**Kick-off: bolt-down articulated arm stand for a stereo microscope**

Electronics repair and inspection benches need a stereo microscope that can be pushed across large work and swung out of the way. We will build a stand that bolts through the bench and carries the head on an articulated arm. Plan on 1,000 a year.

**Use**
- The head with its focus holder weighs 5 kg, with its centre up to 150 mm off the mounting post. The holder has a 25 mm bore and needs 100 mm of straight post.
- Height is set once per job, over at least 300 mm. After that the head is only pushed about on one level, with 20 N at most, and stays where it is left.
- It works from 400 to 700 mm from the column and swings through at least 180 degrees.
- The head leans at least 45 degrees forward and to either side, and holds there.
- All adjustment is by hand. Wear must be adjustable on site.

**Strength and safety**
- Fitting the head at full reach lowers the post by 5 mm at most.
- A person leaning on the post with 100 N does no damage.
- One slackened clamp must not drop the head onto the work or let it come off the arm.

**Place**
- Bench tops are up to 50 mm thick. The footprint is at most 170 mm square.
- A wall stands 150 mm behind the column's centre, and a shelf 650 mm above the bench.
- One person carries and fits it: 11 kg at most.
- Indoors, -5 to 40 °C, wiped with detergent or 70% ethanol.

**Money and means**
- Factory cost aim: 280 euros.
- We are a general machine shop. Tooling special to this product may cost 5,000 euros in all. One fitter assembles it with hand tools and an arbor press.

The designer's answer:

## What 5 kg does at the end of a long arm

I set the post 779 mm from the column: 48 to the shoulder pivot, two links of 315, then 101 to the post. With the head 150 mm further out, the shoulder carries 50 N × 0.881 m = 44 N m, plus about 13 N m from the arm itself: 57 N m. A person leaning adds 100 N × 0.731 m = 73 N m, so the pivot is sized for 130 N m. The column sees about 60 and 140 N m.

The head's centre may also hang some 125 mm below the tilt axis. The worst lean then asks √(150² + 125²) mm × 50 N = 9.8 N m of the head's clamps.

## An arm that stays level

| Choice | Alternative | Why it loses |
|---|---|---|
| Rigid links swinging in a level plane | Spring-balanced arm | Height is set once per job, so balancing adds springs and joints that the cost aim can't spare |
| Folding links | One boom sliding through a crosshead | A 700 mm boom drawn in to 400 sticks out 300 behind the column; the wall is at 150 |
| Two long links and a short one | Two links | At each point the last link could lie in only two directions, and with it the axis of sideways lean |
| Aluminium links | The same links in steel | About 1.4 kg more each, which takes the stand over 11 kg |
| Plain bushes | Two 17 × 35 × 10 ball bearings per pivot | They don't fit a 28 mm link; 57 N m over 15.5 mm centres is 3.7 kN, above their static rating of about 3.3 kN |
| 37 mm column | 30 mm column, same wall | Half the stiffness: the column's share of the sag goes from 1.5 to 2.9 mm, and nothing is left for the joints |

The middle link hangs under the inner link and the outer link sits on top of it. Three links thus take two levels, and the inner and middle links are one part, turned over. That saves a set-up and serves the cost aim.

## Keeping the sag under 5 mm

The links are 28 × 30 solid bar. As one cantilever they drop 50 × 731³ / (3 × 69,000 × 63,000) = 1.5 mm, and the head's offset adds 0.5. The column is 36.9 outside and 30 inside. Bent over 438 mm with the sleeve at the top, it adds 1.5 mm. That makes 3.5 mm before the joints give.

An aluminium foot, pressed into the tube, is pulled onto bare steel by an M12 screw from below. At 60 N m the screw pulls 60 / (0.2 × 0.012) = 25 kN; keeping the foot shut under 140 N m takes 21 kN. The base is 20 thick, so that the sunk screw head and the foot's seat leave 6 mm between them.

## Pivots that stay where they are left

Each pin is pressed into one member and turns in a PTFE-lined bush, 16 × 18 × 25, in the other. At 130 N m the 15.97 journal sees 130,000 / 400 mm³ = 325 MPa, about half the yield of 42CrMo4. The bush's ends see 6 × 130,000 / (16 × 25²) = 78 MPa, against 140 allowed.

A disc spring under a flush retainer presses two greased brass washers. A quarter turn gives about 210 N and some 0.7 N m of drag. The washer under the spring is keyed to the pin, so swinging can't turn the retainer, and a nylon plug holds its thread. Wear of the washers is taken up with a pin spanner; wear of the bushes is not.

## Height lock and a second catch

A brass-tipped M8 knob presses the sleeve against the column. At 2.5 N m it pushes 2.5 / (0.2 × 0.008) = 1,560 N, and two contacts at a friction of 0.15 hold 470 N. The loaded arm weighs about 85 N, or 185 N with someone leaning. A separate collar with the same knob sits under the sleeve and catches it. The collar's stud sits only 7 mm above its lower face. At half height the knob would stand 5 mm above the collar, where the sleeve's lug or the middle link could strike it and undo it; here it ends 3 mm below the collar's top and 2 mm below the middle link.

A 46 mm aluminium cap, screwed into the tube on an M32 × 1.5 thread, stops the arm at the top. A cap that passed through the sleeve's 37 mm bore would let the arm lift off, so this one goes on after the arm. If someone heaves the arm up with 300 N, the 7.8 mm of full thread sees 300 / (0.5 × π × 30.4 × 7.8) = 0.8 MPa. Turning the arm against the cap then puts 300 × 0.3 × 0.021 = 1.9 N m on it, less than the 3 or so that a hand tightens it to.

## Leaning the head

**Roll.** The fork's shank turns in the outer link. The third knob presses on its neck, 21 mm ahead of a 24 mm land, and cocks the land in the bore. The ends bear 1.9 and 0.9 times the knob's force. Degreased (0.3) this holds about 15 N m; oily (0.15), 7.7. A split clamp would work too, but here the link stays whole and nothing wedges. A dog screw in a groove keeps the shank in.

**Tilt.** A lever pulls a loose jaw, the post's tongue and the fork's cheek together. In a one-piece fork, part of the pull would go into bending the near cheek. At 4 N m the stud pulls 2,500 N. Two linings at 8.9 mm radius hold 2 × 0.25 × 2,500 × 8.9 = 11 N m.

A 35 mm disc under the post catches a slipping holder.

## Made by turning and milling

Casting the links and sleeve would use up the tooling money, so they are milled from bar. The cap is turned, so nothing needs a mould of its own.

| Pieces | Material | Process | What it asks |
|---|---|---|---|
| Base plate | mild steel | laser, mill, powder coat | seats masked |
| Counter plate | mild steel | laser, powder coat | 13 mm holes, for slack |
| Foot | 6061-T6 | turn, anodise | lead-in on the spigot |
| Collar | mild steel | turn, cross-tap, blacken | |
| Column | S355 tube | turn, grind, chrome | bored seat; thread plugged against the chrome |
| Sleeve, links | 6061-T6 | mill, anodise | parallel bores, inside radii |
| Pins | 42CrMo4 | turn, mill flats, grind | a cone where the wheel runs out |
| Fork | 42CrMo4 | turn, mill, blacken | round roots |
| Jaw, tongue | free-cutting steel | turn, mill | cold-drawn bar for the tongue |
| Retainers, disc | free-cutting steel | turn, plate | thread reliefs |
| Post | free-cutting steel | turn, grind, chrome | |
| Thrust and friction washers | brass | laser | |
| Linings | phenolic laminate | laser | |
| Lock plugs | PA6 | saw from rod | |
| Cap | 6061-T6 | turn, knurl, anodise | thread relief |

Bought: bolts, nuts, washers, screws, thread caps, dowel, bushes, disc springs, three knobs and the clamp lever.

## Putting it together

1. Press the foot into the column and screw the column to the base.
2. Bolt base and counter plate through the bench.
3. Lower the collar on and fit its knob.
4. Press pins and bushes into their members, join the links and set each drag.
5. Lower the arm over the column, fit its knob and screw the cap on by hand.
6. Build the head: dowel, linings, tongue, post, disc, jaw, lever.
7. Slide the shank in, then fit the dog screw and the roll knob.

## Check against the brief

| Target | Verdict |
|---|---|
| Reach 400 to 700 | Met: 779 at full stretch; with the shoulder and wrist straight and the elbow bent about 119 degrees the post hangs at 400 |
| Swing 180 degrees | Met: 110 each way at the shoulder |
| Height range 300 | Met: 349 with the post plumb over the bench |
| Shelf at 650, wall at 150 | Met: the lever's tip reaches about 585 at most, with the head leaned sideways; the base reaches 75 back, but the elbow has to be folded away from the wall |
| Footprint 170 | Met: 150 |
| Bench to 50 | Met; about 33 mm of bolt shows below the nut at 50, more on thinner tops |
| 11 kg | Met: about 9.9, though I aimed for 9 |
| 25 mm bore, 100 mm of post | Met: 24.94 × 120 |
| Sag 5 mm | To be tested; 3.5 worked without the joints |
| 100 N on the post | Met by working: pin 325 MPa of some 650 at yield, links under 145 of 240, column 57 of 355; the M12 stud above the post sees at most about 260 when the leaned post's lower end is pushed sideways, of 375 if its bar is ordered cold-drawn, as it must be |
| Push 20 N, stays put | To be tested; worst at the wrist, about 1.3 N m / 0.101 m = 13 N |
| Lean 45 degrees | Met forward and sideways: the tilt stops at about 191 and the roll has no stop; back towards the arm only 11 |
| Holds the lean | Not met with an oily shank: roll then holds 7.7 N m against 9.8, though 15 dry; tilt, at 11, has little to spare and is still to be tested. Both joints need a sprung index pin that carries the 9.8 alone, and 9.8 + 100 N × 0.145 m = 24 N m when someone pushes the post's lower end. Its size and steps have to be worked out, and so does a wider fork, as the tilt's linings leave a pin only the cheek's thin edge; the lean will go in steps |
| One slackened clamp | Not met: the collar, kept up against the sleeve, catches the arm, and the head stays on it; but the head, leaned or upright, has its centre off the post and swings down when its lever or roll knob is slackened, so the index pins must catch it |
| By hand; wear adjustable | Met for the clamps and, with a pin spanner, the drag; not met for the bushes, whose play can't be taken up: they need an adjustable bearing, or the buyer must be asked whether new bushes will do |
| -5 to 40 °C, ethanol | Sleeve fit met: it changes about 0.01 mm; wiping to be tested |
| 280 euros, 1,000 a year | Not costed, and machine times for that number have to be worked out before release; served by one long link for two places, plain bushes, no balancing, bought knobs |
| 5,000 euros of tooling | Not costed; no moulds, as the cap is turned too, but fixtures have yet to be listed and priced |
| One fitter, hand tools, arbor press | Not shown: the force that presses the foot into the column has to be worked out and compared with what our press gives |

Trade-offs I accept, except where I name a cure:
- The 60 mm sleeve cocks under a stretched, loaded arm. Fold the arm or lift under the links to change height.
- Play of 0.03 in the three bushes lets the post move about 1.5 mm.
- Grease on the linings would cost the tilt its hold; the index pin has to carry the head then too.

The model that follows still lacks a cure for worn bushes, and the index pins with their wider fork. The pins keep the head from falling, so I won't release the stand without them.

design.py (build123d, millimetres) builds the pieces and their assembly, and ends with product, the parts list, where each made piece names the folder of its shop programs. Its other words: bodies: what moves as one, the first standing still; joins: how the copies of a body hold; joints: a tree, each at 0 in the pose drawn; after: joints that move first; holds_by: the pair that keeps a setting, or hand, or load; flexible: thin and springy; stops: copies that meet at the end of a range; order: each copy with the way it comes from, and how far; show: about six seconds of the product at work; stands: false if it is held, hung or bolted down; mounted: what a wall, door or bench holds; carries: the load of its use; yearly: how many are made in a year; spec: the ratings, loads, sizes and flows of such a product; turn: leaves its place by turning. Part 1 of 2:

FILE: design.py
"""Bolt-down articulated arm stand for a stereo microscope."""
from math import asin, atan2, degrees, hypot, radians, sqrt, tan

from build123d import *


EDGE, BREAK = 0.5, 0.3  # chamfers on large and on small pieces
PITCH = {5: 0.8, 8: 1.25, 10: 1.5, 12: 1.75, 32: 1.5}  # ISO 261 threads, coarse but for the column cap's
CORE = {5: 4.2, 8: 6.8, 12: 10.2, 32: 30.5}  # their tap drills
RELIEF = {8: (6.2, 2.5), 12: (9.4, 3.5), 32: (29.7, 3)}  # thread undercuts: diameter, width

# Bench clamp
BASE_W, BASE_T, BASE_CORNER, BASE_EDGE = 150, 20, 3, 1.5
COUNTER_T, COUNTER_CORNER, COUNTER_HOLE = 5, 2, 13
BENCH_T = 61  # the bolts clamp the bench between the two plates; it is left out
BOLT_D, BOLT_L, BOLT_SQUARE, BOLT_HOLE, WASHER_T = 10, 120, 122, 11, 2
BOLT_PLACES = [(x * BOLT_SQUARE / 2, y * BOLT_SQUARE / 2) for x, y in ((-1, -1), (1, -1), (1, 1), (-1, 1))]
TIP_D, TIP_L, TIP_BORE, TIP_FLOOR = 12.3, 21, 9.5, 1.5  # the bolt's thread bites into the cap
SCREW_D, SCREW_L, SCREW_HOLE, SCREW_SINK_D, SCREW_SINK = 12, 35, 13.5, 20, 12.5  # tightened to 60 N m
FOOT_SINK, FOOT_PLAY = 1.5, 0.1  # a milled seat centres the foot; it and the screw's seat are masked from the paint

# Column: a tube pressed on a foot, which is screwed to the base from below
HEIGHT, COLUMN_D, COLUMN_PLAY = 518, 37, 0.1
COLUMN_BORE, SEAT_D, SEAT_L = 30, 31, 42
FOOT_D, FOOT_H, FOOT_EDGE = 51, 25, 1.5
SPIGOT_L, SPIGOT_FIT, SPIGOT_EDGE = 40, 0.08, 1
FOOT_THREAD, FOOT_CLEAR = 33, 8  # the thread starts deep, so that the screw has a length to stretch
SPIGOT_BORE, SPIGOT_HOLLOW = 24, 35  # the hollow spigot gives, so that the tube stays elastic
CAP_D, CAP_T = 46, 5  # wider than the sleeve's bore, so that the arm can't lift off; its knurled rim is drawn plain
CAP_M, CAP_THREAD, CAP_TAP = 32, 12, 14
COLUMN_L = HEIGHT - BASE_T - FOOT_H - CAP_T

# Sleeve and collar
SLEEVE_D, SLEEVE_H, BORE_EDGE = 62, 60, 1
LUG_W, LUG_H, LUG_R, LUG_REACH = 34, 29, 19, 48
LUG_ROOT = 4.5  # radius where the lug meets the sleeve
COLLAR_D, COLLAR_H = 56, 30
COLLAR_STUD = 7  # low, so that the knob stays clear of the lug and the middle link

# Stock cross knobs, DIN 6335 pattern, with a brass-tipped stud
KNOB_D, KNOB_H, KNOB_TIP, KNOB_WAIST, KNOB_EDGE = 40, 23, 3.5, 24, 1.5
KNOB_HUB, KNOB_HUB_H, KNOB_RIM, KNOB_BLEND, KNOB_DRAFT = 17.5, 11, 13, 1, 2
DISH_D, DISH_DEPTH = 15, 4
STUD_D, STUD_OUT = 8, 15
STUD_IN, PAD_D, PAD_L = 10, 6, 1.5  # the pad is fast in the stud's end

# Links
LINK_L, LINK_W, LINK_H, LINK_R = 315, 28, 30, 16
OUTER_L, OUTER_W, OUTER_H = 85, 34, 32

# Pivots: a pin pressed into one member, a bush in the other, and a retainer that sets the drag through a disc spring
RECESS_D, RECESS_H = 22, 4.5
RETAINER_D, RETAINER_T, SPANNER_D, SPANNER_SPAN, CENTRE_D = 21, 2, 2, 15, 1.5
THRUST_D, THRUST_BORE, SHIM_T = 28, 16.4, 1
EYE_D, EYE_FIT, JOURNAL_D, BUSH_L = 18, 0.04, 16, 25  # ISO 3547 PTFE-lined bush, pressed in and sized with a stepped mandrel
JOURNAL_PLAY = 0.03  # ground
PIN_HEAD_D, PIN_HEAD_T, PIN_CONE, PIN_THREAD, VENT_D = 21.5, 3.5, 2, 16, 4
FRICTION_D, FRICTION_T = 21.5, 1.5  # greased, like the thrust washer
KEY_AF, KEY_L, KEY_IN, KEY_PLAY = 13, 1.5, 1, 0.2  # flats on the pin hold the friction washer, so swinging can't turn the retainer
SPRING_D, SPRING_BORE, SPRING_T, SPRING_FREE = 20, 10.2, 0.5, 1.15  # DIN 2093 C 20
SPRING_SET = 0.3  # a quarter turn of the retainer from first touch gives 210 N; flat, it gives 270 N
NECK_D, NECK_L, RETAINER_M, RETAINER_L = 10, 0.7, 8, 12  # the neck centres the spring and stays clear of the pin
PLUG_D, PLUG_L, PLUG_FIT, PLUG_AT = 3, 7.4, 0.1, 8  # a nylon plug binds in the thread and keeps the setting
EYE_L = LINK_H - RECESS_H
BUSH_Z = SHIM_T + (EYE_L - BUSH_L) / 2
PIN_TOP = SHIM_T + EYE_L + KEY_IN
SPRING_Z = SHIM_T + EYE_L + FRICTION_T
RETAINER_Z = SPRING_Z + SPRING_FREE - SPRING_SET - NECK_L

# Tilt head; the fork and the tongue are measured from the tilt axis
TILT_OUT, FORK_D, FORK_NOSE, FORK_EDGE, SLOT_W = 16, 24, 14, 1.5, 8
SLOT_DEPTH, SLOT_ROOT, FORK_BACK, SOCKET_D = 17, 1, 27, 25
JAW_BACK, JAW_GAP = 25, 0.5  # the near cheek is a loose jaw, so the whole pull of the lever reaches the tongue
DOWEL_D, DOWEL_L, DOWEL_AT, DOWEL_SINK, DOWEL_FIT, DOWEL_PLAY = 5, 20, 21, 1, 0.02, 0.03  # keeps the jaw from turning
# The knob presses on the shank's neck, ahead of its land, and cocks the land in the bore: the land's ends bear
# 1.9 and 0.9 times the knob's force, and nothing stays wedged when it is eased
SHANK_D, SHANK_L, SHANK_PLAY, SHANK_NECK, SHANK_TAPER, LAND_L = 18, 52, 0.06, 16, 3, 24
GROOVE_D, GROOVE_W = 14, 4  # a dog screw runs in it and keeps the head in the arm, whatever the knob does
DOG_M, DOG_SCREW_L, DOG_D, DOG_L, DOG_GAP = 5, 8, 3.5, 2.5, 0.2
ROLL_KNOB_IN = 18
FORK_END = FORK_BACK + SHANK_L
GROOVE_AT = FORK_END - LAND_L / 2
DOG_X = OUTER_L + TILT_OUT - GROOVE_AT
SOCKET_DEPTH = FORK_BACK - TILT_OUT
SHANK_BORE_L, SHANK_PILOT = SOCKET_DEPTH + SHANK_L + 1, SHANK_D - 0.25
SPOT_D, SPOT_AT, TILT_HOLE = 14, 9.5, 8.2
TONGUE_TOP, TONGUE_FLAT, TONGUE_DROP, TONGUE_EDGE = 11.5, 21, 25, 1
LINING_D, LINING_BORE, LINING_T = 21, 14, 1  # a ring of brake lining in each face of the tongue
DIMPLE_D, DIMPLE_DEPTH = 21.25, 0.7
TONGUE_T = SLOT_W - 2 * (LINING_T - DIMPLE_DEPTH)
POST_D, POST_L, POST_PLAY = 25, 120, 0.06  # takes a focus holder with the trade's 25 bore
POST_M, POST_THREAD, POST_STUD = 12, 20, 16
DISC_D, DISC_T = 35, 5  # its knurled rim is drawn plain

# Stock adjustable clamp lever, size 63 with an M8 stud; its teeth and spring are inside
HUB_D, HUB_TOP_D, HUB_H, HUB_OFF = 17.5, 14.5, 25, 9
GRIP_L, GRIP_ROOT_W, GRIP_TIP_W, GRIP_EDGE, GRIP_DRAFT = 63, 13.5, 10.5, 1.5, 1.2
GRIP_TOP = [(0, 20), (52, 34), (GRIP_L, 35)]
GRIP_UNDER = [(HUB_D / 2 + 0.1, 0), (17, 14.5), (52, 28), (GRIP_L, 29.5)]
PANEL_AT, PANEL_L, PANEL_W, PANEL_DEPTH = 50, 18, 4, 0.5
LEVER_M, LEVER_STUD_L, BARREL_D, KEEPER_D, KEEPER_T = 8, 25, 12, 10, 4.5
BARREL_L, STEM_D, STEM_L, HUB_PLAY, LIFT = 18.5, 6, 12, 0.25, 4.5

SLEEVE_Z, SLEEVE_TURN, COLLAR_TURN = 366, 182, 175
SHOULDER_TURN, ELBOW_TURN, WRIST_TURN, LEVER_TURN = -1, -92, 78, 28
KNOB_TURNS, RETAINER_TURNS = (52, 12, 45), (125, 70, 0)
BENCH_Z = TIP_FLOOR + BOLT_L - WASHER_T - BASE_T

UP = (Align.CENTER, Align.CENTER, Align.MIN)
DOWN = (Align.CENTER, Align.CENTER, Align.MAX)


def rims(part, z, d=None):
    """The edges that lie at height z; with d, only the circles of that diameter."""
    level = [e for e in part.edges() if abs(e.bounding_box().min.Z - z) < 1e-3 and abs(e.bounding_box().max.Z - z) < 1e-3]
    return [e for e in level if d is None or e.geom_type == GeomType.CIRCLE and abs(2 * e.radius - d) < 1e-3]


def point(d):
    """Height of a twist drill's point."""
    return d / 2 / tan(radians(59))


def lead_in(m):
    """The chamfer at the start of a thread."""
    return 0.8 * PITCH[m]


def drilled(d, depth):
    """The room that a twist drill leaves, down from z = 0."""
    with BuildPart() as hole:
        Cylinder(d / 2, depth, align=DOWN)
        with Locations((0, 0, -depth)):
            Cone(0, d / 2, point(d), align=DOWN)
    return hole.part


def tapped(m, depth):
    """A blind thread with its tap drill two pitches deeper."""
    with BuildPart() as hole:
        Cylinder(m / 2, depth, align=DOWN)
        add(drilled(CORE[m], depth + 2 * PITCH[m]))
    return hole.part


def threaded_end(m, length):
    """A stud with its undercut and chamfer, down from z = 0."""
    d, w = RELIEF[m]
    with BuildPart() as stud:
        with BuildSketch(Plane.XZ):
            Polygon((0, 0), (0, -length), (m / 2 - lead_in(m), -length), (m / 2, lead_in(m) - length), (m / 2, -w), (d / 2, -w), (d / 2, 0), align=None)
        revolve(axis=Axis.Z)
    return stud.part


def plate_outline(corner):
    with BuildSketch() as s:
        RectangleRounded(BASE_W, BASE_W, corner)
    return s.sketch


def make_base_plate():
    with BuildPart() as p:
        extrude(plate_outline(BASE_CORNER), BASE_T)
        fillet(rims(p, BASE_T), BASE_EDGE)
        chamfer(rims(p, 0), EDGE)
        with Locations(BOLT_PLACES):
            Hole(BOLT_HOLE / 2)
        with Locations((0, 0, BASE_T)):
            Hole(FOOT_D / 2, FOOT_SINK)
        with Locations(Rot(X=180)):
            CounterBoreHole(SCREW_HOLE / 2, SCREW_SINK_D / 2, SCREW_SINK)
    return p.part


def make_counter_plate():
    with BuildPart() as p:
        extrude(plate_outline(COUNTER_CORNER), COUNTER_T)
        with Locations(BOLT_PLACES):
            Hole(COUNTER_HOLE / 2)
    return p.part


def make_column_foot():
    """z = 0 is the top of the base plate."""
    with BuildPart() as p:
        with Locations((0, 0, -FOOT_SINK)):
            Cylinder((FOOT_D - FOOT_PLAY) / 2, FOOT_SINK + FOOT_H, align=UP)
        chamfer(rims(p, FOOT_H), FOOT_EDGE)
        chamfer(rims(p, -FOOT_SINK), EDGE)
        Cylinder((SEAT_D + SPIGOT_FIT) / 2, FOOT_H + SPIGOT_L, align=UP)
        chamfer(rims(p, FOOT_H + SPIGOT_L), SPIGOT_EDGE)
        with Locations(Pos(0, 0, -FOOT_SINK) * Rot(X=180)):
            add(tapped(SCREW_D, FOOT_THREAD), mode=Mode.SUBTRACT)
            add(drilled(SCREW_HOLE, FOOT_CLEAR), mode=Mode.SUBTRACT)
        with Locations((0, 0, FOOT_H + SPIGOT_L)):
            add(drilled(SPIGOT_BORE, SPIGOT_HOLLOW), mode=Mode.SUBTRACT)
    return p.part


def make_column():
    with BuildPart() as p:
        Cylinder((COLUMN_D - COLUMN_PLAY) / 2, COLUMN_L, align=UP)
        Hole(COLUMN_BORE / 2)
        Cylinder(SEAT_D / 2, SEAT_L, align=UP, mode=Mode.SUBTRACT)
        with Locations((0, 0, COLUMN_L)):
            add(tapped(CAP_M, CAP_TAP), mode=Mode.SUBTRACT)
        chamfer(rims(p, 0) + rims(p, COLUMN_L), EDGE)
    return p.part


def make_column_cap():
    with BuildPart() as p:
        Cylinder(CAP_D / 2, CAP_T, align=UP)
        chamfer(rims(p, 0) + rims(p, CAP_T), EDGE)
        add(threaded_end(CAP_M, CAP_THREAD))
    return p.part


def lug_outline():
    """The sleeve and its lug from above."""
    with BuildSketch() as s:
        with Locations((LUG_REACH, 0)):
            Circle(LUG_R)
        Rectangle(LUG_REACH + sqrt(LUG_R**2 - (LUG_W / 2) ** 2), LUG_W, align=(Align.MIN, Align.CENTER))
        Rectangle(4 * LUG_REACH, LUG_W, mode=Mode.INTERSECT)
        Circle(SLEEVE_D / 2)
        fillet([v for v in s.vertices() if abs(hypot(v.X, v.Y) - SLEEVE_D / 2) < 1e-3 and abs(v.Y) > 1], LUG_ROOT)
    return s.sketch


def make_sleeve():
    with BuildPart() as p:
        extrude(lug_outline(), LUG_H)
        Cylinder(SLEEVE_D / 2, SLEEVE_H, align=UP)
        chamfer(rims(p, 0) + rims(p, SLEEVE_H), EDGE)
        with Locations((0, 0, SLEEVE_H), Rot(X=180)):
            CounterSinkHole(COLUMN_D / 2, COLUMN_D / 2 + BORE_EDGE, counter_sink_angle=90)
        with Locations(Pos(LUG_REACH, 0) * Rot(X=180)):
            CounterBoreHole(EYE_D / 2, RECESS_D / 2, LUG_H - EYE_L)
        with Locations(Pos(0, 0, SLEEVE_H / 2) * Rot(Y=-90)):
            Cylinder(STUD_D / 2, SLEEVE_D, align=UP, mode=Mode.SUBTRACT)
    return p.part


def make_collar():
    with BuildPart() as p:
        Cylinder(COLLAR_D / 2, COLLAR_H, align=UP)
        Hole(COLUMN_D / 2)
        chamfer(rims(p, 0) + rims(p, COLLAR_H), EDGE)
        with Locations(Pos(0, 0, COLLAR_STUD) * Rot(Y=-90)):
            Cylinder(STUD_D / 2, COLLAR_D, align=UP, mode=Mode.SUBTRACT)
    return p.part


def link_outline():
    """A bar whose ends are arcs about the two pivots."""
    crease = sqrt(LINK_R**2 - (LINK_W / 2) ** 2)
    with BuildSketch() as s:
        with BuildLine():
            Line((-crease, -LINK_W / 2), (LINK_L + crease, -LINK_W / 2))
            ThreePointArc((LINK_L + crease, -LINK_W / 2), (LINK_L + LINK_R, 0), (LINK_L + crease, LINK_W / 2))
            Line((LINK_L + crease, LINK_W / 2), (-crease, LINK_W / 2))
            ThreePointArc((-crease, LINK_W / 2), (-LINK_R, 0), (-crease, -LINK_W / 2))
        make_face()
    return s.sketch


def make_long_link():
    with BuildPart() as p:
        extrude(link_outline(), LINK_H)
        chamfer(rims(p, 0) + rims(p, LINK_H), EDGE)
        with Locations((0, 0, LINK_H), (LINK_L, 0, LINK_H)):
            CounterBoreHole(EYE_D / 2, RECESS_D / 2, RECESS_H)
    return p.part


def outer_outline():
    """Round behind the wrist, square at the head."""
    with BuildSketch() as s:
        Circle(OUTER_W / 2)
        Rectangle(OUTER_L, OUTER_W, align=(Align.MIN, Align.CENTER))
        fillet(s.vertices().group_by(Axis.X)[-1], 2 * EDGE)
    return s.sketch


def make_outer_link():
    with BuildPart() as p:
        extrude(outer_outline(), OUTER_H)
        chamfer(rims(p, 0) + rims(p, OUTER_H), EDGE)
        Cylinder(EYE_D / 2, EYE_L, align=UP, mode=Mode.SUBTRACT)
        with Locations(Pos(OUTER_L, 0, OUTER_H / 2) * Rot(Y=90)):
            Cylinder(SOCKET_D / 2, SOCKET_DEPTH, align=DOWN, mode=Mode.SUBTRACT)
            Cylinder(SHANK_D / 2, SHANK_BORE_L, align=DOWN, mode=Mode.SUBTRACT)
            add(drilled(SHANK_PILOT, SHANK_BORE_L + 1), mode=Mode.SUBTRACT)
        with Locations((DOG_X, 0)):
            Cylinder(DOG_M / 2, OUTER_H / 2, align=UP, mode=Mode.SUBTRACT)
        with Locations(Pos(OUTER_L - ROLL_KNOB_IN, 0, OUTER_H / 2) * Rot(X=90)):
            Cylinder(STUD_D / 2, OUTER_W, align=UP, mode=Mode.SUBTRACT)
    return p.part


def plain_pin():
    """Seat and journal, with a cone between them and two flats at the tip; z = 0 is the face of the link that holds the pin."""
    seat, journal = (EYE_D + EYE_FIT) / 2, (JOURNAL_D - JOURNAL_PLAY) / 2
    with BuildPart() as p:
        with BuildSketch(Plane.XZ):
            Polygon((0, -EYE_L), (seat, -EYE_L), (seat, -PIN_CONE), (journal, 0), (journal, PIN_TOP), (0, PIN_TOP), align=None)
        revolve(axis=Axis.Z)
        chamfer(rims(p, PIN_TOP), BREAK)
        with Locations(*[(0, side * (KEY_AF + JOURNAL_D) / 2, PIN_TOP) for side in (1, -1)]):
            Box(JOURNAL_D, JOURNAL_D, KEY_L, align=DOWN, mode=Mode.SUBTRACT)
        with Locations((0, 0, PIN_TOP)):
            add(tapped(RETAINER_M, PIN_THREAD), mode=Mode.SUBTRACT)
    return p.part


def make_wrist_pin():
    """The hole lets the air out of the blind seat."""
    with BuildPart() as p:
        add(plain_pin())
        chamfer(rims(p, -EYE_L), EDGE)
        Hole(VENT_D / 2)
    return p.part


def make_pivot_pin():
    """A link can hang on the head."""
    with BuildPart() as p:
        add(plain_pin())
        with Locations((0, 0, -EYE_L)):
            Cylinder(PIN_HEAD_D / 2, PIN_HEAD_T, align=DOWN)
        chamfer(rims(p, -EYE_L - PIN_HEAD_T), EDGE)
    return p.part


def ring(bore, d, t):
    with BuildPart() as p:
        Cylinder(d / 2, t, align=UP)
        Hole(bore / 2)
    return p.part


def make_thrust_washer():
    return ring(THRUST_BORE, THRUST_D, SHIM_T)


def key_outline():
    """The hole that fits the pin's flats."""
    with BuildSketch() as s:
        Circle((JOURNAL_D + KEY_PLAY) / 2)
        Rectangle(2 * JOURNAL_D, KEY_AF + KEY_PLAY, mode=Mode.INTERSECT)
    return s.sketch


def make_friction_washer():
    with BuildPart() as p:
        Cylinder(FRICTION_D / 2, FRICTION_T, align=UP)
        extrude(key_outline(), FRICTION_T, mode=Mode.SUBTRACT)
    return p.part


def make_retainer():
    """z = 0 is the underside of the neck."""
    top = NECK_L + RETAINER_T
    with BuildPart() as p:
        Cylinder(NECK_D / 2, NECK_L, align=UP)
        with Locations((0, 0, NECK_L)):
            Cylinder(RETAINER_D / 2, RETAINER_T, align=UP)
        chamfer(rims(p, top), BREAK)
        add(threaded_end(RETAINER_M, RETAINER_L))
        with Locations((0, SPANNER_SPAN / 2, top), (0, -SPANNER_SPAN / 2, top)):
            Hole(SPANNER_D / 2)
        with Locations(Pos(0, 0, -PLUG_AT) * Rot(Y=90)):
            Hole((PLUG_D - PLUG_FIT) / 2)
        with Locations((0, 0, top)):
            Cone(0, CENTRE_D / 2, CENTRE_D / 2, align=DOWN, mode=Mode.SUBTRACT)
    return p.part


def make_lock_plug():
    with BuildPart() as p:
        Cylinder(PLUG_D / 2, PLUG_L)
    return p.part


def fork_head(back):
    """The round that the fork and its jaw are cut from."""
    with BuildPart() as p:
        with Locations((0, 0, -FORK_NOSE)):
            Cylinder(FORK_D / 2, FORK_NOSE + back, align=UP)
        chamfer(rims(p, -FORK_NOSE), FORK_EDGE)
    return p.part


def make_fork():
    """The shank points up z; the tilt axis is y, with the jaw and the lever on +y."""
    neck, land, land_at = SHANK_NECK / 2, (SHANK_D - SHANK_PLAY) / 2, FORK_END - LAND_L
    cheek, heel, step = -SLOT_W / 2, SLOT_W / 2 - JAW_GAP, JAW_BACK + JAW_GAP
    with BuildPart() as p:
        add(fork_head(FORK_BACK))
        with BuildSketch(Plane.XZ):
            Polygon((0, FORK_BACK), (neck, FORK_BACK), (neck, land_at - SHANK_TAPER), (land, land_at), (land, FORK_END), (0, FORK_END), align=None)
        revolve(axis=Axis.Z)
        chamfer(rims(p, FORK_END) + rims(p, FORK_BACK, FORK_D), EDGE)
        with Locations((0, 0, GROOVE_AT - GROOVE_W / 2)):
            add(ring(GROOVE_D, FORK_D, GROOVE_W), mode=Mode.SUBTRACT)
        with BuildSketch(Plane.YZ) as s:
            Polygon((cheek, -FORK_NOSE), (FORK_D, -FORK_NOSE), (FORK_D, step), (heel, step), (heel, SLOT_DEPTH), (cheek, SLOT_DEPTH), align=None)
            fillet([s.vertices().sort_by_distance(root)[0] for root in ((cheek, SLOT_DEPTH), (heel, step))], SLOT_ROOT)
        extrude(amount=FORK_D, both=True, mode=Mode.SUBTRACT)
        with Locations(Rot(X=-90)):
            Hole(LEVER_M / 2)
        with Locations(Pos(0, 0, DOWEL_AT) * Rot(X=-90)):
            Hole((DOWEL_D - DOWEL_FIT) / 2)
    return p.part


def make_jaw():
    """It lies as on the fork; its tail is shut in the outer link's socket."""
    with BuildPart() as p:
        add(fork_head(JAW_BACK))
        split(bisect_by=Plane.ZX.offset(SLOT_W / 2))
        with Locations(Rot(X=-90)):
            Hole(TILT_HOLE / 2)
        with Locations(Pos(0, SPOT_AT) * Rot(X=-90)):
            Cylinder(SPOT_D / 2, FORK_D, align=UP, mode=Mode.SUBTRACT)
        with Locations(Pos(0, 0, DOWEL_AT) * Rot(X=-90)):
            Hole((DOWEL_D + DOWEL_PLAY) / 2)
    return p.part


def make_lining():
    return ring(LINING_BORE, LINING_D, LINING_T)


def make_tongue():
    with BuildPart() as p:
        with Locations((0, 0, -TONGUE_DROP)):
            Cylinder(POST_D / 2, TONGUE_DROP + TONGUE_TOP, align=UP)
        chamfer(rims(p, TONGUE_TOP), TONGUE_EDGE)
        chamfer(rims(p, -TONGUE_DROP), EDGE)
        with Locations(*[(0, side * (TONGUE_T + POST_D) / 2, -TONGUE_FLAT) for side in (1, -1)]):
            Box(2 * POST_D, POST_D, 2 * POST_D, align=UP, mode=Mode.SUBTRACT)
        with Locations(*[Rot(X=turn) * Pos(0, 0, TONGUE_T / 2) for turn in (90, -90)]):
            CounterBoreHole(TILT_HOLE / 2, DIMPLE_D / 2, DIMPLE_DEPTH)
        with Locations((0, 0, -TONGUE_DROP)):
            add(threaded_end(POST_M, POST_STUD))
    return p.part


def make_drop_post():
    with BuildPart() as p:
        Cylinder((POST_D - POST_PLAY) / 2, POST_L, align=DOWN)
        chamfer(rims(p, 0) + rims(p, -POST_L), EDGE)
        with Locations((0, 0, 0), Pos(0, 0, -POST_L) * Rot(X=180)):
            add(tapped(POST_M, POST_THREAD), mode=Mode.SUBTRACT)
    return p.part


def make_stop_disc():
    with BuildPart() as p:
        Cylinder(DISC_D / 2, DISC_T, align=UP)
        chamfer(rims(p, 0) + rims(p, DISC_T), EDGE)
        add(threaded_end(POST_M, POST_STUD))
    return p.part


# Standard parts

def hexagon(af, h):
    with BuildPart() as p:
        with BuildSketch():
            RegularPolygon(af / 2, 6, major_radius=False)
        extrude(amount=h)
        with BuildSketch(Plane.XZ):
            Polygon((0, 0), (af / 2, 0), (0.6 * af, 0.06 * af), (0.6 * af, h - 0.06 * af), (af / 2, h), (0, h), align=None)
        revolve(axis=Axis.Z, mode=Mode.INTERSECT)
    return p.part


def hex_bolt(d, length, af, head):
    with BuildPart() as p:
        Cylinder(d / 2, length, align=DOWN)
        chamfer(rims(p, -length), 0.6)
        add(hexagon(af, head))
    return p.part


def make_bench_bolt():
    return hex_bolt(BOLT_D, BOLT_L, 16, 6.4)


def make_nut():
    with BuildPart() as p:
        add(hexagon(16, 8.4))
        Hole(BOLT_D / 2)
    return p.part


def make_washer():
    return ring(10.5, 20, WASHER_T)


def make_column_screw():
    with BuildPart() as p:
        Cylinder(9, SCREW_D, align=UP)
        Cylinder(SCREW_D / 2, SCREW_L, align=DOWN)
        chamfer(rims(p, SCREW_D) + rims(p, -SCREW_L), 0.6)
        with BuildSketch(Plane.XY.offset(SCREW_D)):
            RegularPolygon(5, 6, major_radius=False)
        extrude(amount=-6.6, mode=Mode.SUBTRACT)
    return p.part


def make_thread_cap():
    with BuildPart() as p:
        with BuildSketch():
            Circle(TIP_D / 2)
        extrude(amount=TIP_L, taper=0.5)
        fillet(rims(p, TIP_L), 2)
        with BuildSketch():
            Circle(TIP_BORE / 2)
        extrude(amount=TIP_L - TIP_FLOOR, taper=0.5, mode=Mode.SUBTRACT)
        fillet(rims(p, TIP_L - TIP_FLOOR), 0.6)
    return p.part


def make_bush():
    with BuildPart() as p:
        add(ring(JOURNAL_D, EYE_D, BUSH_L))
        chamfer(rims(p, 0) + rims(p, BUSH_L), BREAK)
    return p.part


def make_disc_spring():
    """At its free height: the retainer presses it down by SPRING_SET."""
    with BuildPart() as p:
        with BuildSketch(Plane.XZ):
            Polygon((SPRING_D / 2, 0), (SPRING_D / 2, SPRING_T), (SPRING_BORE / 2, SPRING_FREE), (SPRING_BORE / 2, SPRING_FREE - SPRING_T), align=None)
        revolve(axis=Axis.Z)
    return p.part


def make_dowel():
    with BuildPart() as p:
        Cylinder(DOWEL_D / 2, DOWEL_L, align=UP)
        chamfer(rims(p, 0) + rims(p, DOWEL_L), EDGE)
    return p.part


def make_dog_screw():
    """z = 0 is the dog's end."""
    with BuildPart() as p:
        Cylinder(DOG_D / 2, DOG_L, align=UP)
        with Locations((0, 0, DOG_L)):
            Cylinder(DOG_M / 2, DOG_SCREW_L - DOG_L, align=UP)
        with BuildSketch(Plane.XY.offset(DOG_SCREW_L)):
            RegularPolygon(DOG_M / 4, 6, major_radius=False)
        extrude(amount=-3, mode=Mode.SUBTRACT)
    return p.part


def cross_outline():
    """Four round tips, joined by hollow arcs that touch them."""
    tip, waist = KNOB_D / 2 - KNOB_TIP, KNOB_WAIST / 2
    hollow = (tip**2 + waist**2 - KNOB_TIP**2 - sqrt(2) * tip * waist) / (2 * KNOB_TIP - 2 * waist + sqrt(2) * tip)
    centre = Vector(1, 1).normalized() * (waist + hollow)
    touch = Vector(tip, 0) + (centre - Vector(tip, 0)).normalized() * KNOB_TIP
    with BuildSketch() as s:
        with BuildLine():
            for turn in range(0, 360, 90):
                a, b, c, d, e = (Vector(v).rotate(Axis.Z, turn) for v in ((touch.X, -touch.Y), (KNOB_D / 2, 0), touch, centre.normalized() * waist, (touch.Y, touch.X)))
                ThreePointArc(a, b, c)
                ThreePointArc(c, d, e)
        make_face()
    return s.sketch


def make_knob():
    parting, hub_top = KNOB_H - KNOB_EDGE, KNOB_HUB / 2 + KNOB_HUB_H * tan(radians(2 * KNOB_DRAFT))
    with BuildPart() as p:
        with BuildSketch(Plane.XY.offset(parting)):
            add(cross_outline())
        extrude(amount=-parting, taper=KNOB_DRAFT)
        with BuildSketch(Plane.XZ) as s:
            Polygon((0, 0), (KNOB_HUB / 2, 0), (hub_top, KNOB_HUB_H), (KNOB_D / 2 + 1, KNOB_RIM), (KNOB_D / 2 + 1, KNOB_H), (0, KNOB_H), align=None)
            fillet(s.vertices().sort_by_distance((hub_top, KNOB_HUB_H))[0], KNOB_BLEND)
            fillet(s.vertices().sort_by_distance((KNOB_HUB / 2, 0))[0], 1)
        revolve(axis=Axis.Z, mode=Mode.INTERSECT)
        fillet(p.edges().filter_by(GeomType.BSPLINE).filter_by_position(Axis.Z, KNOB_HUB_H, KNOB_RIM), 1)
        with BuildSketch(Plane.XY.offset(parting)):
            add(cross_outline())
        extrude(amount=KNOB_EDGE)
        fillet(rims(p, KNOB_H), KNOB_EDGE - 0.1)
        with Locations((0, 0, KNOB_H)):
            Cone(DISH_D / 2 - DISH_DEPTH / 2, DISH_D / 2, DISH_DEPTH, align=DOWN, mode=Mode.SUBTRACT)
        Cylinder(STUD_D / 2, STUD_IN, align=UP, mode=Mode.SUBTRACT)
    return p.part


def make_knob_stud():
    """z = 0 is the face of the knob's hub."""
    with BuildPart() as p:
        with Locations((0, 0, STUD_IN)):
            Cylinder(STUD_D / 2, STUD_IN + STUD_OUT - PAD_L, align=DOWN)
        chamfer(rims(p, PAD_L - STUD_OUT), 0.6)
    return p.part


def make_pad():
    with BuildPart() as p:
        Cylinder(PAD_D / 2, PAD_L, align=UP)
        chamfer(rims(p, 0), BREAK)
    return p.part


def side_view(line, z):
    """All that lies between a line of the handle's side view and the height z."""
    (x0, z0), (x1, z1) = line[0], line[-1]
    with BuildPart() as p:
        with BuildSketch(Plane.XZ) as s:
            Polygon((-GRIP_L, z0), *line, (2 * GRIP_L, z1), (2 * GRIP_L, z), (-GRIP_L, z), align=None)
            fillet([v for v in s.vertices() if 15 < v.X < GRIP_L - 1], 20)
        extrude(amount=GRIP_L, both=True)
    return p.part


def make_lever_handle():
    with BuildPart() as p:
        with BuildSketch() as s:
            Polygon((0, -GRIP_ROOT_W / 2), (GRIP_L, -GRIP_TIP_W / 2), (GRIP_L, GRIP_TIP_W / 2), (0, GRIP_ROOT_W / 2), align=None)
            fillet(s.vertices().group_by(Axis.X)[-1], 3)
        extrude(amount=2 * HUB_H, taper=GRIP_DRAFT)
        add(side_view(GRIP_TOP, -1), mode=Mode.INTERSECT)
        fillet([e for e in p.edges() if e.bounding_box().min.Z > 1 and e.center().X > 1], GRIP_EDGE)
        add(side_view(GRIP_UNDER, -1), mode=Mode.SUBTRACT)
        with BuildPart(mode=Mode.SUBTRACT):
            with BuildSketch(Plane.XY.offset(HUB_H)):
                with Locations((PANEL_AT, 0)):
                    SlotOverall(PANEL_L, PANEL_W)
            extrude(amount=HUB_H)
            add(side_view([(x, z - PANEL_DEPTH) for x, z in GRIP_TOP], -1), mode=Mode.SUBTRACT)
        Cone(HUB_D / 2, HUB_TOP_D / 2, HUB_H, align=UP)
        fillet(rims(p, HUB_H, HUB_TOP_D), 1)
        Cylinder((BARREL_D + HUB_PLAY) / 2, BARREL_L - HUB_OFF, align=UP, mode=Mode.SUBTRACT)
        Hole((STEM_D + HUB_PLAY) / 2)
        with Locations((0, 0, BARREL_L + STEM_L - LIFT - HUB_OFF)):
            Cylinder(KEEPER_D / 2 + HUB_PLAY, STEM_L, align=UP, mode=Mode.SUBTRACT)
    return p.part


def make_lever_stud():
    """With the cross-recess screw that keeps the handle on; z = 0 is the face that bears on the jaw."""
    top = BARREL_L + STEM_L + KEEPER_T
    with BuildPart() as p:
        Cylinder(LEVER_M / 2, LEVER_STUD_L, align=DOWN)
        chamfer(rims(p, -LEVER_STUD_L), lead_in(LEVER_M))
        Cylinder(BARREL_D / 2, BARREL_L, align=UP)
        Cylinder(STEM_D / 2, top, align=UP)
        with Locations((0, 0, top)):
            Cylinder(KEEPER_D / 2, KEEPER_T, align=DOWN)
        fillet(rims(p, top), 1)
        for plane in (Plane.XZ, Plane.YZ):
            with BuildSketch(plane):
                with Locations((0, top)):
                    Polygon((-2.7, 0), (-0.8, -2.6), (0.8, -2.6), (2.7, 0), align=None)
            extrude(amount=0.55, both=True, mode=Mode.SUBTRACT)
    return p.part

# Places
FLIP = Rot(X=180)
bench = Pos(0, 0, BENCH_Z)
bolts = [bench * Pos(x, y) for x, y in BOLT_PLACES]
foot = bench * Pos(0, 0, BASE_T)
cap = foot * Pos(0, 0, FOOT_H + COLUMN_L)
sleeve = bench * Pos(0, 0, SLEEVE_Z) * Rot(Z=SLEEVE_TURN)
collar = bench * Pos(0, 0, SLEEVE_Z - COLLAR_H) * Rot(Z=COLLAR_TURN)
shoulder = sleeve * Pos(LUG_REACH, 0, LUG_H)
inner = shoulder * Pos(0, 0, SHIM_T) * Rot(Z=SHOULDER_TURN)
elbow = inner * Pos(LINK_L, 0, -SHIM_T) * Rot(Z=ELBOW_TURN)
outer = elbow * Pos(LINK_L, 0, SHIM_T) * Rot(Z=WRIST_TURN)
pivots = [shoulder, elbow, outer * FLIP]
head = outer * Pos(OUTER_L + TILT_OUT, 0, OUTER_H / 2)
fork = head * Rot(Y=-90)
post = head * Pos(0, 0, -TONGUE_DROP)
disc = post * Pos(0, 0, -POST_L) * FLIP
lever = head * Pos(0, SPOT_AT) * Rot(X=-90) * Rot(Z=LEVER_TURN - 90)
retainers = [place * Pos(0, 0, RETAINER_Z) * Rot(Z=turn) for place, turn in zip(pivots, RETAINER_TURNS)]
pads = [*(place * Pos(-(COLUMN_D - COLUMN_PLAY) / 2, 0, z) * Rot(Y=-90) for place, z in ((collar, COLLAR_STUD), (sleeve, SLEEVE_H / 2))),
        outer * Pos(OUTER_L - ROLL_KNOB_IN, -SHANK_NECK / 2, OUTER_H / 2) * Rot(X=90)]
knobs = [pad * Pos(0, 0, STUD_OUT) * Rot(Z=turn) for pad, turn in zip(pads, KNOB_TURNS)]

if __name__ == "__main__":
    link, knob, stud, washer, bolt, nut = make_long_link(), make_knob(), make_knob_stud(), make_washer(), make_bench_bolt(), make_nut()
    under = -BENCH_T - COUNTER_T
    assembly = Compound(children=[
        bench * make_base_plate(),  # Base plate-1
        bench * Pos(0, 0, under) * make_counter_plate(),  # Counter plate-1
        *[place * Pos(0, 0, BASE_T + WASHER_T) * Rot(Z=15) * bolt for place in bolts],  # Bench bolt
        *[place * Pos(0, 0, z) * washer for z in (BASE_T, under - WASHER_T) for place in bolts],  # Washer
        *[place * Pos(0, 0, under - WASHER_T) * FLIP * nut for place in bolts],  # Nut
        *[place * Pos(0, 0, TIP_L - BENCH_Z) * FLIP * make_thread_cap() for place in bolts],  # Thread cap
        bench * Pos(0, 0, SCREW_SINK) * FLIP * make_column_screw(),  # Column screw-1
        foot * make_column_foot(),  # Column foot-1
        foot * Pos(0, 0, FOOT_H) * make_column(),  # Column-1
        cap * make_column_cap(),  # Column cap-1
        collar * make_collar(),  # Collar-1
        sleeve * make_sleeve(),  # Sleeve-1
        *[place * make_pad() for place in pads],  # Pad
        *[place * knob for place in knobs],  # Knob
        *[place * stud for place in knobs],  # Knob stud
        inner * link,  # Long link-1
        elbow * FLIP * link,  # Long link-2
        outer * make_outer_link(),  # Outer link-1
        *[place * make_pivot_pin() for place in pivots[:2]],  # Pivot pin
        pivots[2] * make_wrist_pin(),  # Wrist pin-1
        *[place * make_thrust_washer() for place in pivots],  # Thrust washer
        *[place * Pos(0, 0, BUSH_Z) * make_bush() for place in pivots],  # Bush
        *[place * Pos(0, 0, SHIM_T + EYE_L) * make_friction_washer() for place in pivots],  # Friction washer
        *[place * Pos(0, 0, SPRING_Z) * make_disc_spring() for place in pivots],  # Disc spring
        *[place * make_retainer() for place in retainers],  # Retainer
        *[place * Pos(0, 0, -PLUG_AT) * Rot(Y=90) * make_lock_plug() for place in retainers],  # Lock plug
        fork * make_fork(),  # Fork-1
        fork * make_jaw(),  # Jaw-1
        fork * Pos(0, DOWEL_SINK - FORK_D / 2, DOWEL_AT) * Rot(X=-90) * make_dowel(),  # Dowel-1
        outer * Pos(DOG_X, 0, (OUTER_H - GROOVE_D) / 2 - DOG_GAP) * FLIP * make_dog_screw(),  # Dog screw-1
        *[head * Rot(X=turn) * Pos(0, 0, SLOT_W / 2 - LINING_T) * make_lining() for turn in (90, -90)],  # Lining
        head * make_tongue(),  # Tongue-1
        post * make_drop_post(),  # Drop post-1
        disc * make_stop_disc(),  # Stop disc-1
        lever * make_lever_stud(),  # Lever stud-1
        lever * Pos(0, 0, HUB_OFF) * make_lever_handle(),  # Lever handle-1
    ])

ALU, STEEL, FREE, TOUGH = "aluminium 6061-T6", "mild steel S235", "free-cutting steel 11SMnPb30", "alloy steel 42CrMo4"
ABOVE, BELOW = [0, 0, 1], [0, 0, -1]
DROP = SLEEVE_Z - COLLAR_H - BASE_T - FOOT_H  # until the collar lies on the foot; a post that hangs plumb over the bench meets it 29 sooner
RISE = HEIGHT - CAP_T - SLEEVE_Z - SLEEVE_H  # until the sleeve meets the column's cap
SHOULDER_STOP = 180 - degrees(asin((SLEEVE_D + LINK_W) / 2 / LUG_REACH))
WRIST_STOP = 180 - degrees(asin((POST_D + LINK_W) / 2 / (OUTER_L + TILT_OUT)))
TILT_STOP = degrees(atan2(TILT_OUT, OUTER_H / 2) - asin(POST_D / 2 / hypot(TILT_OUT, OUTER_H / 2)))
SHOULDER = [round(side * SHOULDER_STOP - SHOULDER_TURN, 1) for side in (-1, 1)]
ELBOW = [-82.2, 247.3]  # folded until the middle link meets the lug, or the lever meets the inner link
WRIST = [round(side * WRIST_STOP - WRIST_TURN, 1) for side in (-1, 1)]
TILT = [round(-TILT_STOP, 1), round(180 + TILT_STOP, 1)]
LOAD, LOAD_OFF = 50, 150


def at(place, x=0, y=0, z=0):
    return [round(v, 3) for v in (place * Pos(x, y, z)).position]


def way(place, x=0, y=0, z=1):
    return [round(v, 6) for v in (place * Pos(x, y, z)).position - place.position]


def made(name, material, finish, **more):
    return {name: {"folder": name.lower().replace(" ", "_"), "material": material, "finish": finish, **more}}


def thread(male, m, start, end):
    return {"male": male, "d": m, "pitch": PITCH[m], "from": start, "to": end}


def stud_thread(m, length, z=0):
    return [thread(True, m, [0, 0, z - RELIEF[m][1]], [0, 0, z - length])]


def copies(name, *numbers):
    return [f"{name}-{n}" for n in numbers]


def put(names, direction, travel=40):
    return {"put": [names] if isinstance(names, str) else names, "from": direction, "travel": travel}


def screw(name, on, place, m, turns):
    return {"name": name, "type": "screw", "on": on, "moves": name, "at": at(place), "axis": way(place), "pitch": PITCH[m], "range": [0, 360 * turns], "comes_out": True}


def swivel(name, on, moves, n, link, limits):
    return {"name": name, "type": "hinge", "on": on, "moves": moves, "at": at(pivots[n - 1]), "axis": ABOVE, "range": limits, "holds_by": [f"Friction washer-{n}", link]}


def fit_knob(n):
    return put([f"Knob-{n}", f"Knob stud-{n}", f"Pad-{n}"], way(knobs[n - 1]))


def stack(n):
    return [f"{name}-{n}" for name in ("Thrust washer", "Friction washer", "Disc spring", "Retainer", "Lock plug")]


def close_pivot(n):
    _, washer, spring, retainer, plug = stack(n)
    plugged = {"group": f"retainer {n}", "steps": [{"put": [retainer]}, put(plug, way(retainers[n - 1], 1, 0, 0))]}
    return [plugged, *[put(name, way(pivots[n - 1])) for name in (washer, spring, f"@retainer {n}")]]


def drag(n, link):
    return [f"Disc spring-{n}", [f"Friction washer-{n}", link], [f"Thrust washer-{n}", link], [f"Bush-{n}", f"Pivot pin-{n}" if n < 3 else "Wrist pin-1"]]


def act(name, joint, grip, where, hold, by, curve):
    return {"act": name, "joint": joint, "from": curve[0][0], "to": curve[-1][0], "grip": grip, "at": where, "hold": hold, "by": by, "curve": curve, "source": "worked"}


PIN_THREADS = [thread(False, RETAINER_M, [0, 0, PIN_TOP], [0, 0, PIN_TOP - PIN_THREAD])]
KNOB = f"cross knob {KNOB_D}, DIN 6335 pattern, M{STUD_D} x {STUD_OUT} stud with brass tip"
LEVER = f"adjustable clamp lever {GRIP_L}, M{LEVER_M} x {LEVER_STUD_L}, die-cast zinc handle on a toothed steel stud"

product = {
    "name": "Bolt-down articulated arm stand for a stereo microscope",
    "yearly": 1000,
    "pieces": {
        **made("Base plate", STEEL, "black paint"),
        **made("Counter plate", STEEL, "black paint"),
        **made("Column foot", ALU, "black anodised"),
        **made("Column", "structural steel S355", "chrome", threads=[thread(False, CAP_M, [0, 0, COLUMN_L], [0, 0, COLUMN_L - CAP_TAP])]),
        **made("Column cap", ALU, "black anodised", threads=stud_thread(CAP_M, CAP_THREAD)),
        **made("Collar", STEEL, "blackened steel"),
        **made("Sleeve", ALU, "black anodised"),
        **made("Long link", ALU, "black anodised"),
        **made("Outer link", ALU, "black anodised"),
        **made("Pivot pin", TOUGH, "blackened steel", threads=PIN_THREADS),
        **made("Wrist pin", TOUGH, "blackened steel", threads=PIN_THREADS),
        **made("Thrust washer", "brass C260", "brass"),
        **made("Friction washer", "brass C260", "brass"),
        **made("Retainer", FREE, "nickel", threads=stud_thread(RETAINER_M, RETAINER_L)),
        **made("Lock plug", "PA6", "white plastic"),
        **made("Fork", TOUGH, "blackened steel", threads=[thread(False, LEVER_M, [0, -SLOT_W / 2, 0], [0, -FORK_D / 2, 0])]),
        **made("Jaw", FREE, "blackened steel"),
        **made("Lining", "phenolic laminate", "dark grey plastic"),
        **made("Tongue", FREE, "nickel", threads=stud_thread(POST_M, POST_STUD, -TONGUE_DROP)),
        **made("Drop post", FREE, "chrome", threads=[thread(False, POST_M, [0, 0, z], [0, 0, z + POST_THREAD]) for z in (-POST_THREAD, -POST_L)]),
        **made("Stop disc", FREE, "chrome", threads=stud_thread(POST_M, POST_STUD)),
        "Bench bolt": {"bought": f"ISO4017 M{BOLT_D}x{BOLT_L}"},
        "Washer": {"bought": f"ISO7089 M{BOLT_D}"},
        "Nut": {"bought": f"ISO4032 M{BOLT_D}"},
        "Column screw": {"bought": f"ISO4762 M{SCREW_D}x{SCREW_L}"},
        "Thread cap": {"bought": f"push-on thread cap M{BOLT_D} x 20", "material": "TPE", "finish": "black rubber"},
        "Bush": {"bought": f"ISO 3547 PTFE-lined bush {JOURNAL_D} x {EYE_D} x {BUSH_L}", "material": "steel", "finish": "zinc steel"},
        "Disc spring": {"bought": f"disc spring DIN 2093 C, {SPRING_D} x {SPRING_BORE} x {SPRING_T}", "material": "spring steel", "finish": "blackened steel", "flexible": True},
        "Dowel": {"bought": f"ISO2338 {DOWEL_D}x{DOWEL_L}"},
        "Dog screw": {"bought": f"dog point set screw ISO 4028 M{DOG_M}x{DOG_SCREW_L}", "material": "steel", "finish": "blackened steel",
                      "threads": [thread(True, DOG_M, [0, 0, DOG_SCREW_L], [0, 0, DOG_L])]},
        "Knob": {"bought": KNOB, "material": "bakelite", "finish": "black plastic"},
        "Knob stud": {"bought": KNOB, "material": "steel", "finish": "yellow zinc", "threads": [thread(True, STUD_D, [0, 0, 0], [0, 0, PAD_L - STUD_OUT])]},
        "Pad": {"bought": KNOB, "material": "brass C360", "finish": "brass"},
        "Lever stud": {"bought": LEVER, "material": "steel", "finish": "blackened steel", "threads": [thread(True, LEVER_M, [0, 0, 0], [0, 0, -LEVER_STUD_L])]},
        "Lever handle": {"bought": LEVER, "material": "zinc", "finish": "black paint"},
    },
    "bodies": {
        "frame": ["Base plate-1"],
        "column cap": ["Column cap-1"],
        "collar": ["Collar-1"],
        "collar knob": ["Knob-1", "Knob stud-1", "Pad-1"],
        "sleeve": ["Sleeve-1", "Pivot pin-1", *stack(1)],
        "sleeve knob": ["Knob-2", "Knob stud-2", "Pad-2"],
        "inner link": ["Long link-1", "Bush-1", "Bush-2"],
        "middle link": ["Long link-2", "Bush-3", "Pivot pin-2", *stack(2)],
        "outer link": ["Outer link-1", "Wrist pin-1", "Dog screw-1", *stack(3)],
        "roll knob": ["Knob-3", "Knob stud-3", "Pad-3"],
        "fork": ["Fork-1", "Jaw-1", "Dowel-1"],
        "lever": ["Lever stud-1"],
        "handle": ["Lever handle-1"],
        "post": ["Tongue-1", "Drop post-1", "Lining-1", "Lining-2"],
        "stop disc": ["Stop disc-1"],
    },
    "joins": [
        ["Column-1", "Column foot-1", "press"],
        *[[f"Thread cap-{n}", f"Bench bolt-{n}", "press"] for n in (1, 2, 3, 4)],
        *[[f"Lock plug-{n}", f"Retainer-{n}", "press"] for n in (1, 2, 3)],
        ["Pivot pin-1", "Sleeve-1", "press"], ["Pivot pin-2", "Long link-2", "press"], ["Wrist pin-1", "Outer link-1", "press"],
        ["Bush-1", "Long link-1", "press"], ["Bush-2", "Long link-1", "press"], ["Bush-3", "Long link-2", "press"],
        ["Dowel-1", "Fork-1", "press"], ["Lining-1", "Tongue-1", "glue"], ["Lining-2", "Tongue-1", "glue"],
        # Thread locker
        ["Column screw-1", "Column foot-1", "glue"], ["Tongue-1", "Drop post-1", "glue"], ["Dog screw-1", "Outer link-1", "glue"],
    ],
    "joints": [
        {"name": "collar", "type": "turn-slide", "on": "frame", "moves": "collar", "at": at(collar), "axis": ABOVE, "range": {"slide": [-DROP, RISE], "turn": [-180, 180]},
         "after": {"collar knob": 180, "sleeve knob": 180, "height.slide": RISE}, "holds_by": ["Pad-1", "Column-1"]},
        screw("collar knob", "collar", knobs[0], STUD_D, 8),
        {"name": "height", "type": "turn-slide", "on": "frame", "moves": "sleeve", "at": at(sleeve), "axis": ABOVE, "range": {"slide": [-DROP, RISE], "turn": [-180, 180]},
         "after": {"sleeve knob": 180, "collar knob": 180, "collar.slide": -DROP}, "holds_by": ["Pad-2", "Column-1"]},
        screw("sleeve knob", "sleeve", knobs[1], STUD_D, 11),
        swivel("shoulder", "sleeve", "inner link", 1, "Long link-1", SHOULDER),
        swivel("elbow", "inner link", "middle link", 2, "Long link-1", ELBOW),
        swivel("wrist", "middle link", "outer link", 3, "Long link-2", WRIST),
        # The threads of the roll knob and the lever are greased and the faces that they clamp are degreased; both clamps are drawn just touching
        screw("roll knob", "outer link", knobs[2], STUD_D, 9),
        {"name": "roll", "type": "hinge", "on": "outer link", "moves": "fork", "at": at(head), "axis": way(head, 1, 0, 0),
         "after": {"roll knob": 180}, "holds_by": ["Fork-1", "Outer link-1"]},
        screw("lever", "fork", lever, LEVER_M, 21),  # off its thread after 9 turns and then drawn out
        {"name": "handle", "type": "turn-slide", "on": "lever", "moves": "handle", "at": at(lever), "axis": way(lever), "range": {"slide": [0, LIFT], "turn": [-180, 180]},
         "after": {"handle.slide": LIFT}, "holds_by": ["Lever handle-1", "Lever stud-1"]},
        {"name": "tilt", "type": "hinge", "on": "fork", "moves": "post", "at": at(head), "axis": way(head, 0, -1, 0), "range": TILT,
         "after": {"lever": 180}, "holds_by": ["Fork-1", "Lining-1"]},
        screw("stop disc", "post", disc, POST_M, 10),
        screw("column cap", "frame", cap, CAP_M, 9),
    ],
    "stops": [
        {"joint": "collar.slide", "at": -DROP, "between": ["Collar-1", "Column foot-1"]},
        {"joint": "collar.slide", "at": RISE, "between": ["Collar-1", "Sleeve-1"]},
        {"joint": "height.slide", "at": -DROP, "between": ["Sleeve-1", "Collar-1"]},
        {"joint": "height.slide", "at": RISE, "between": ["Sleeve-1", "Column cap-1"]},
        *[{"joint": "shoulder", "at": end, "between": ["Long link-1", "Sleeve-1"]} for end in SHOULDER],
        {"joint": "elbow", "at": ELBOW[0], "between": ["Long link-2", "Sleeve-1"]},
        {"joint": "elbow", "at": ELBOW[1], "between": ["Lever handle-1", "Long link-1"]},
        *[{"joint": "wrist", "at": end, "between": ["Drop post-1", "Long link-2"]} for end in WRIST],
        *[{"joint": "tilt", "at": end, "between": ["Tongue-1", "Outer link-1"]} for end in TILT],
        {"joint": "handle.slide", "at": 0, "between": ["Lever handle-1", "Lever stud-1"]},
        {"joint": "handle.slide", "at": LIFT, "between": ["Lever handle-1", "Lever stud-1"]},
    ],
    "order": [
        {"put": ["Base plate-1"]},
        {"group": "column", "steps": [{"put": ["Column foot-1"]}, put("Column-1", ABOVE, 50)]},
        put("@column", ABOVE), put("Column screw-1", BELOW, 50),
        put(copies("Washer", 1, 2, 3, 4), ABOVE), put(copies("Bench bolt", 1, 2, 3, 4), ABOVE, BOLT_L + 10),
        put("Counter plate-1", BELOW, 50), put(copies("Washer", 5, 6, 7, 8), BELOW), put(copies("Nut", 1, 2, 3, 4), BELOW), put(copies("Thread cap", 1, 2, 3, 4), BELOW),
        put("Collar-1", ABOVE, 200), fit_knob(1),
        {"group": "arm", "steps": [
            {"put": ["Sleeve-1"]}, put("Pivot pin-1", BELOW, 60), put("Thrust washer-1", ABOVE),
            {"group": "inner link", "steps": [{"put": ["Long link-1"]}, put(["Bush-1", "Bush-2"], BELOW)]},
            put("@inner link", ABOVE), *close_pivot(1),
            {"group": "middle link", "steps": [{"put": ["Long link-2"]}, put("Bush-3", ABOVE), put("Pivot pin-2", BELOW, 60), put("Thrust washer-2", ABOVE)]},
            put("@middle link", BELOW), *close_pivot(2),
            {"group": "outer link", "steps": [{"put": ["Outer link-1"]}, put("Wrist pin-1", BELOW), put("Thrust washer-3", BELOW)]},
            put("@outer link", ABOVE), *close_pivot(3)]},
        put("@arm", ABOVE, 170), fit_knob(2), put("Column cap-1", ABOVE),
        {"group": "head", "steps": [
            {"put": ["Fork-1"]}, put("Dowel-1", way(lever)),
            {"group": "post", "steps": [{"put": ["Drop post-1"]}, put("Tongue-1", ABOVE), put("Stop disc-1", BELOW), put("Lining-1", way(lever, z=-1)), put("Lining-2", way(lever))]},
            put("@post", way(lever)), put("Jaw-1", way(lever)), put(["Lever stud-1", "Lever handle-1"], way(lever))]},
        put("@head", way(head, 1, 0, 0), 80), put("Dog screw-1", BELOW), fit_knob(3),
    ],
    "show": [
        {"move": {"shoulder": 45, "elbow": 70, "wrist": -70}, "seconds": 1.5},
        {"move": {"shoulder": -20, "elbow": -20, "wrist": 30}, "seconds": 1.3},
        {"move": {"collar knob": 180, "sleeve knob": 180}, "seconds": 0.5},
        {"move": {"collar.slide": -200, "height.slide": -200}, "seconds": 1.2},
        {"move": {"collar knob": 0, "sleeve knob": 0, "lever": 180}, "seconds": 0.5},
        {"move": {"tilt": 45}, "seconds": 0.7},
        {"move": {"lever": 0}, "seconds": 0.4},
    ],
    "carries": [{"on": ["Drop post-1"], "newtons": LOAD}],
    "stands": False,
    "mounted": ["Base plate-1", "Counter plate-1", *copies("Bench bolt", 1, 2, 3, 4)],
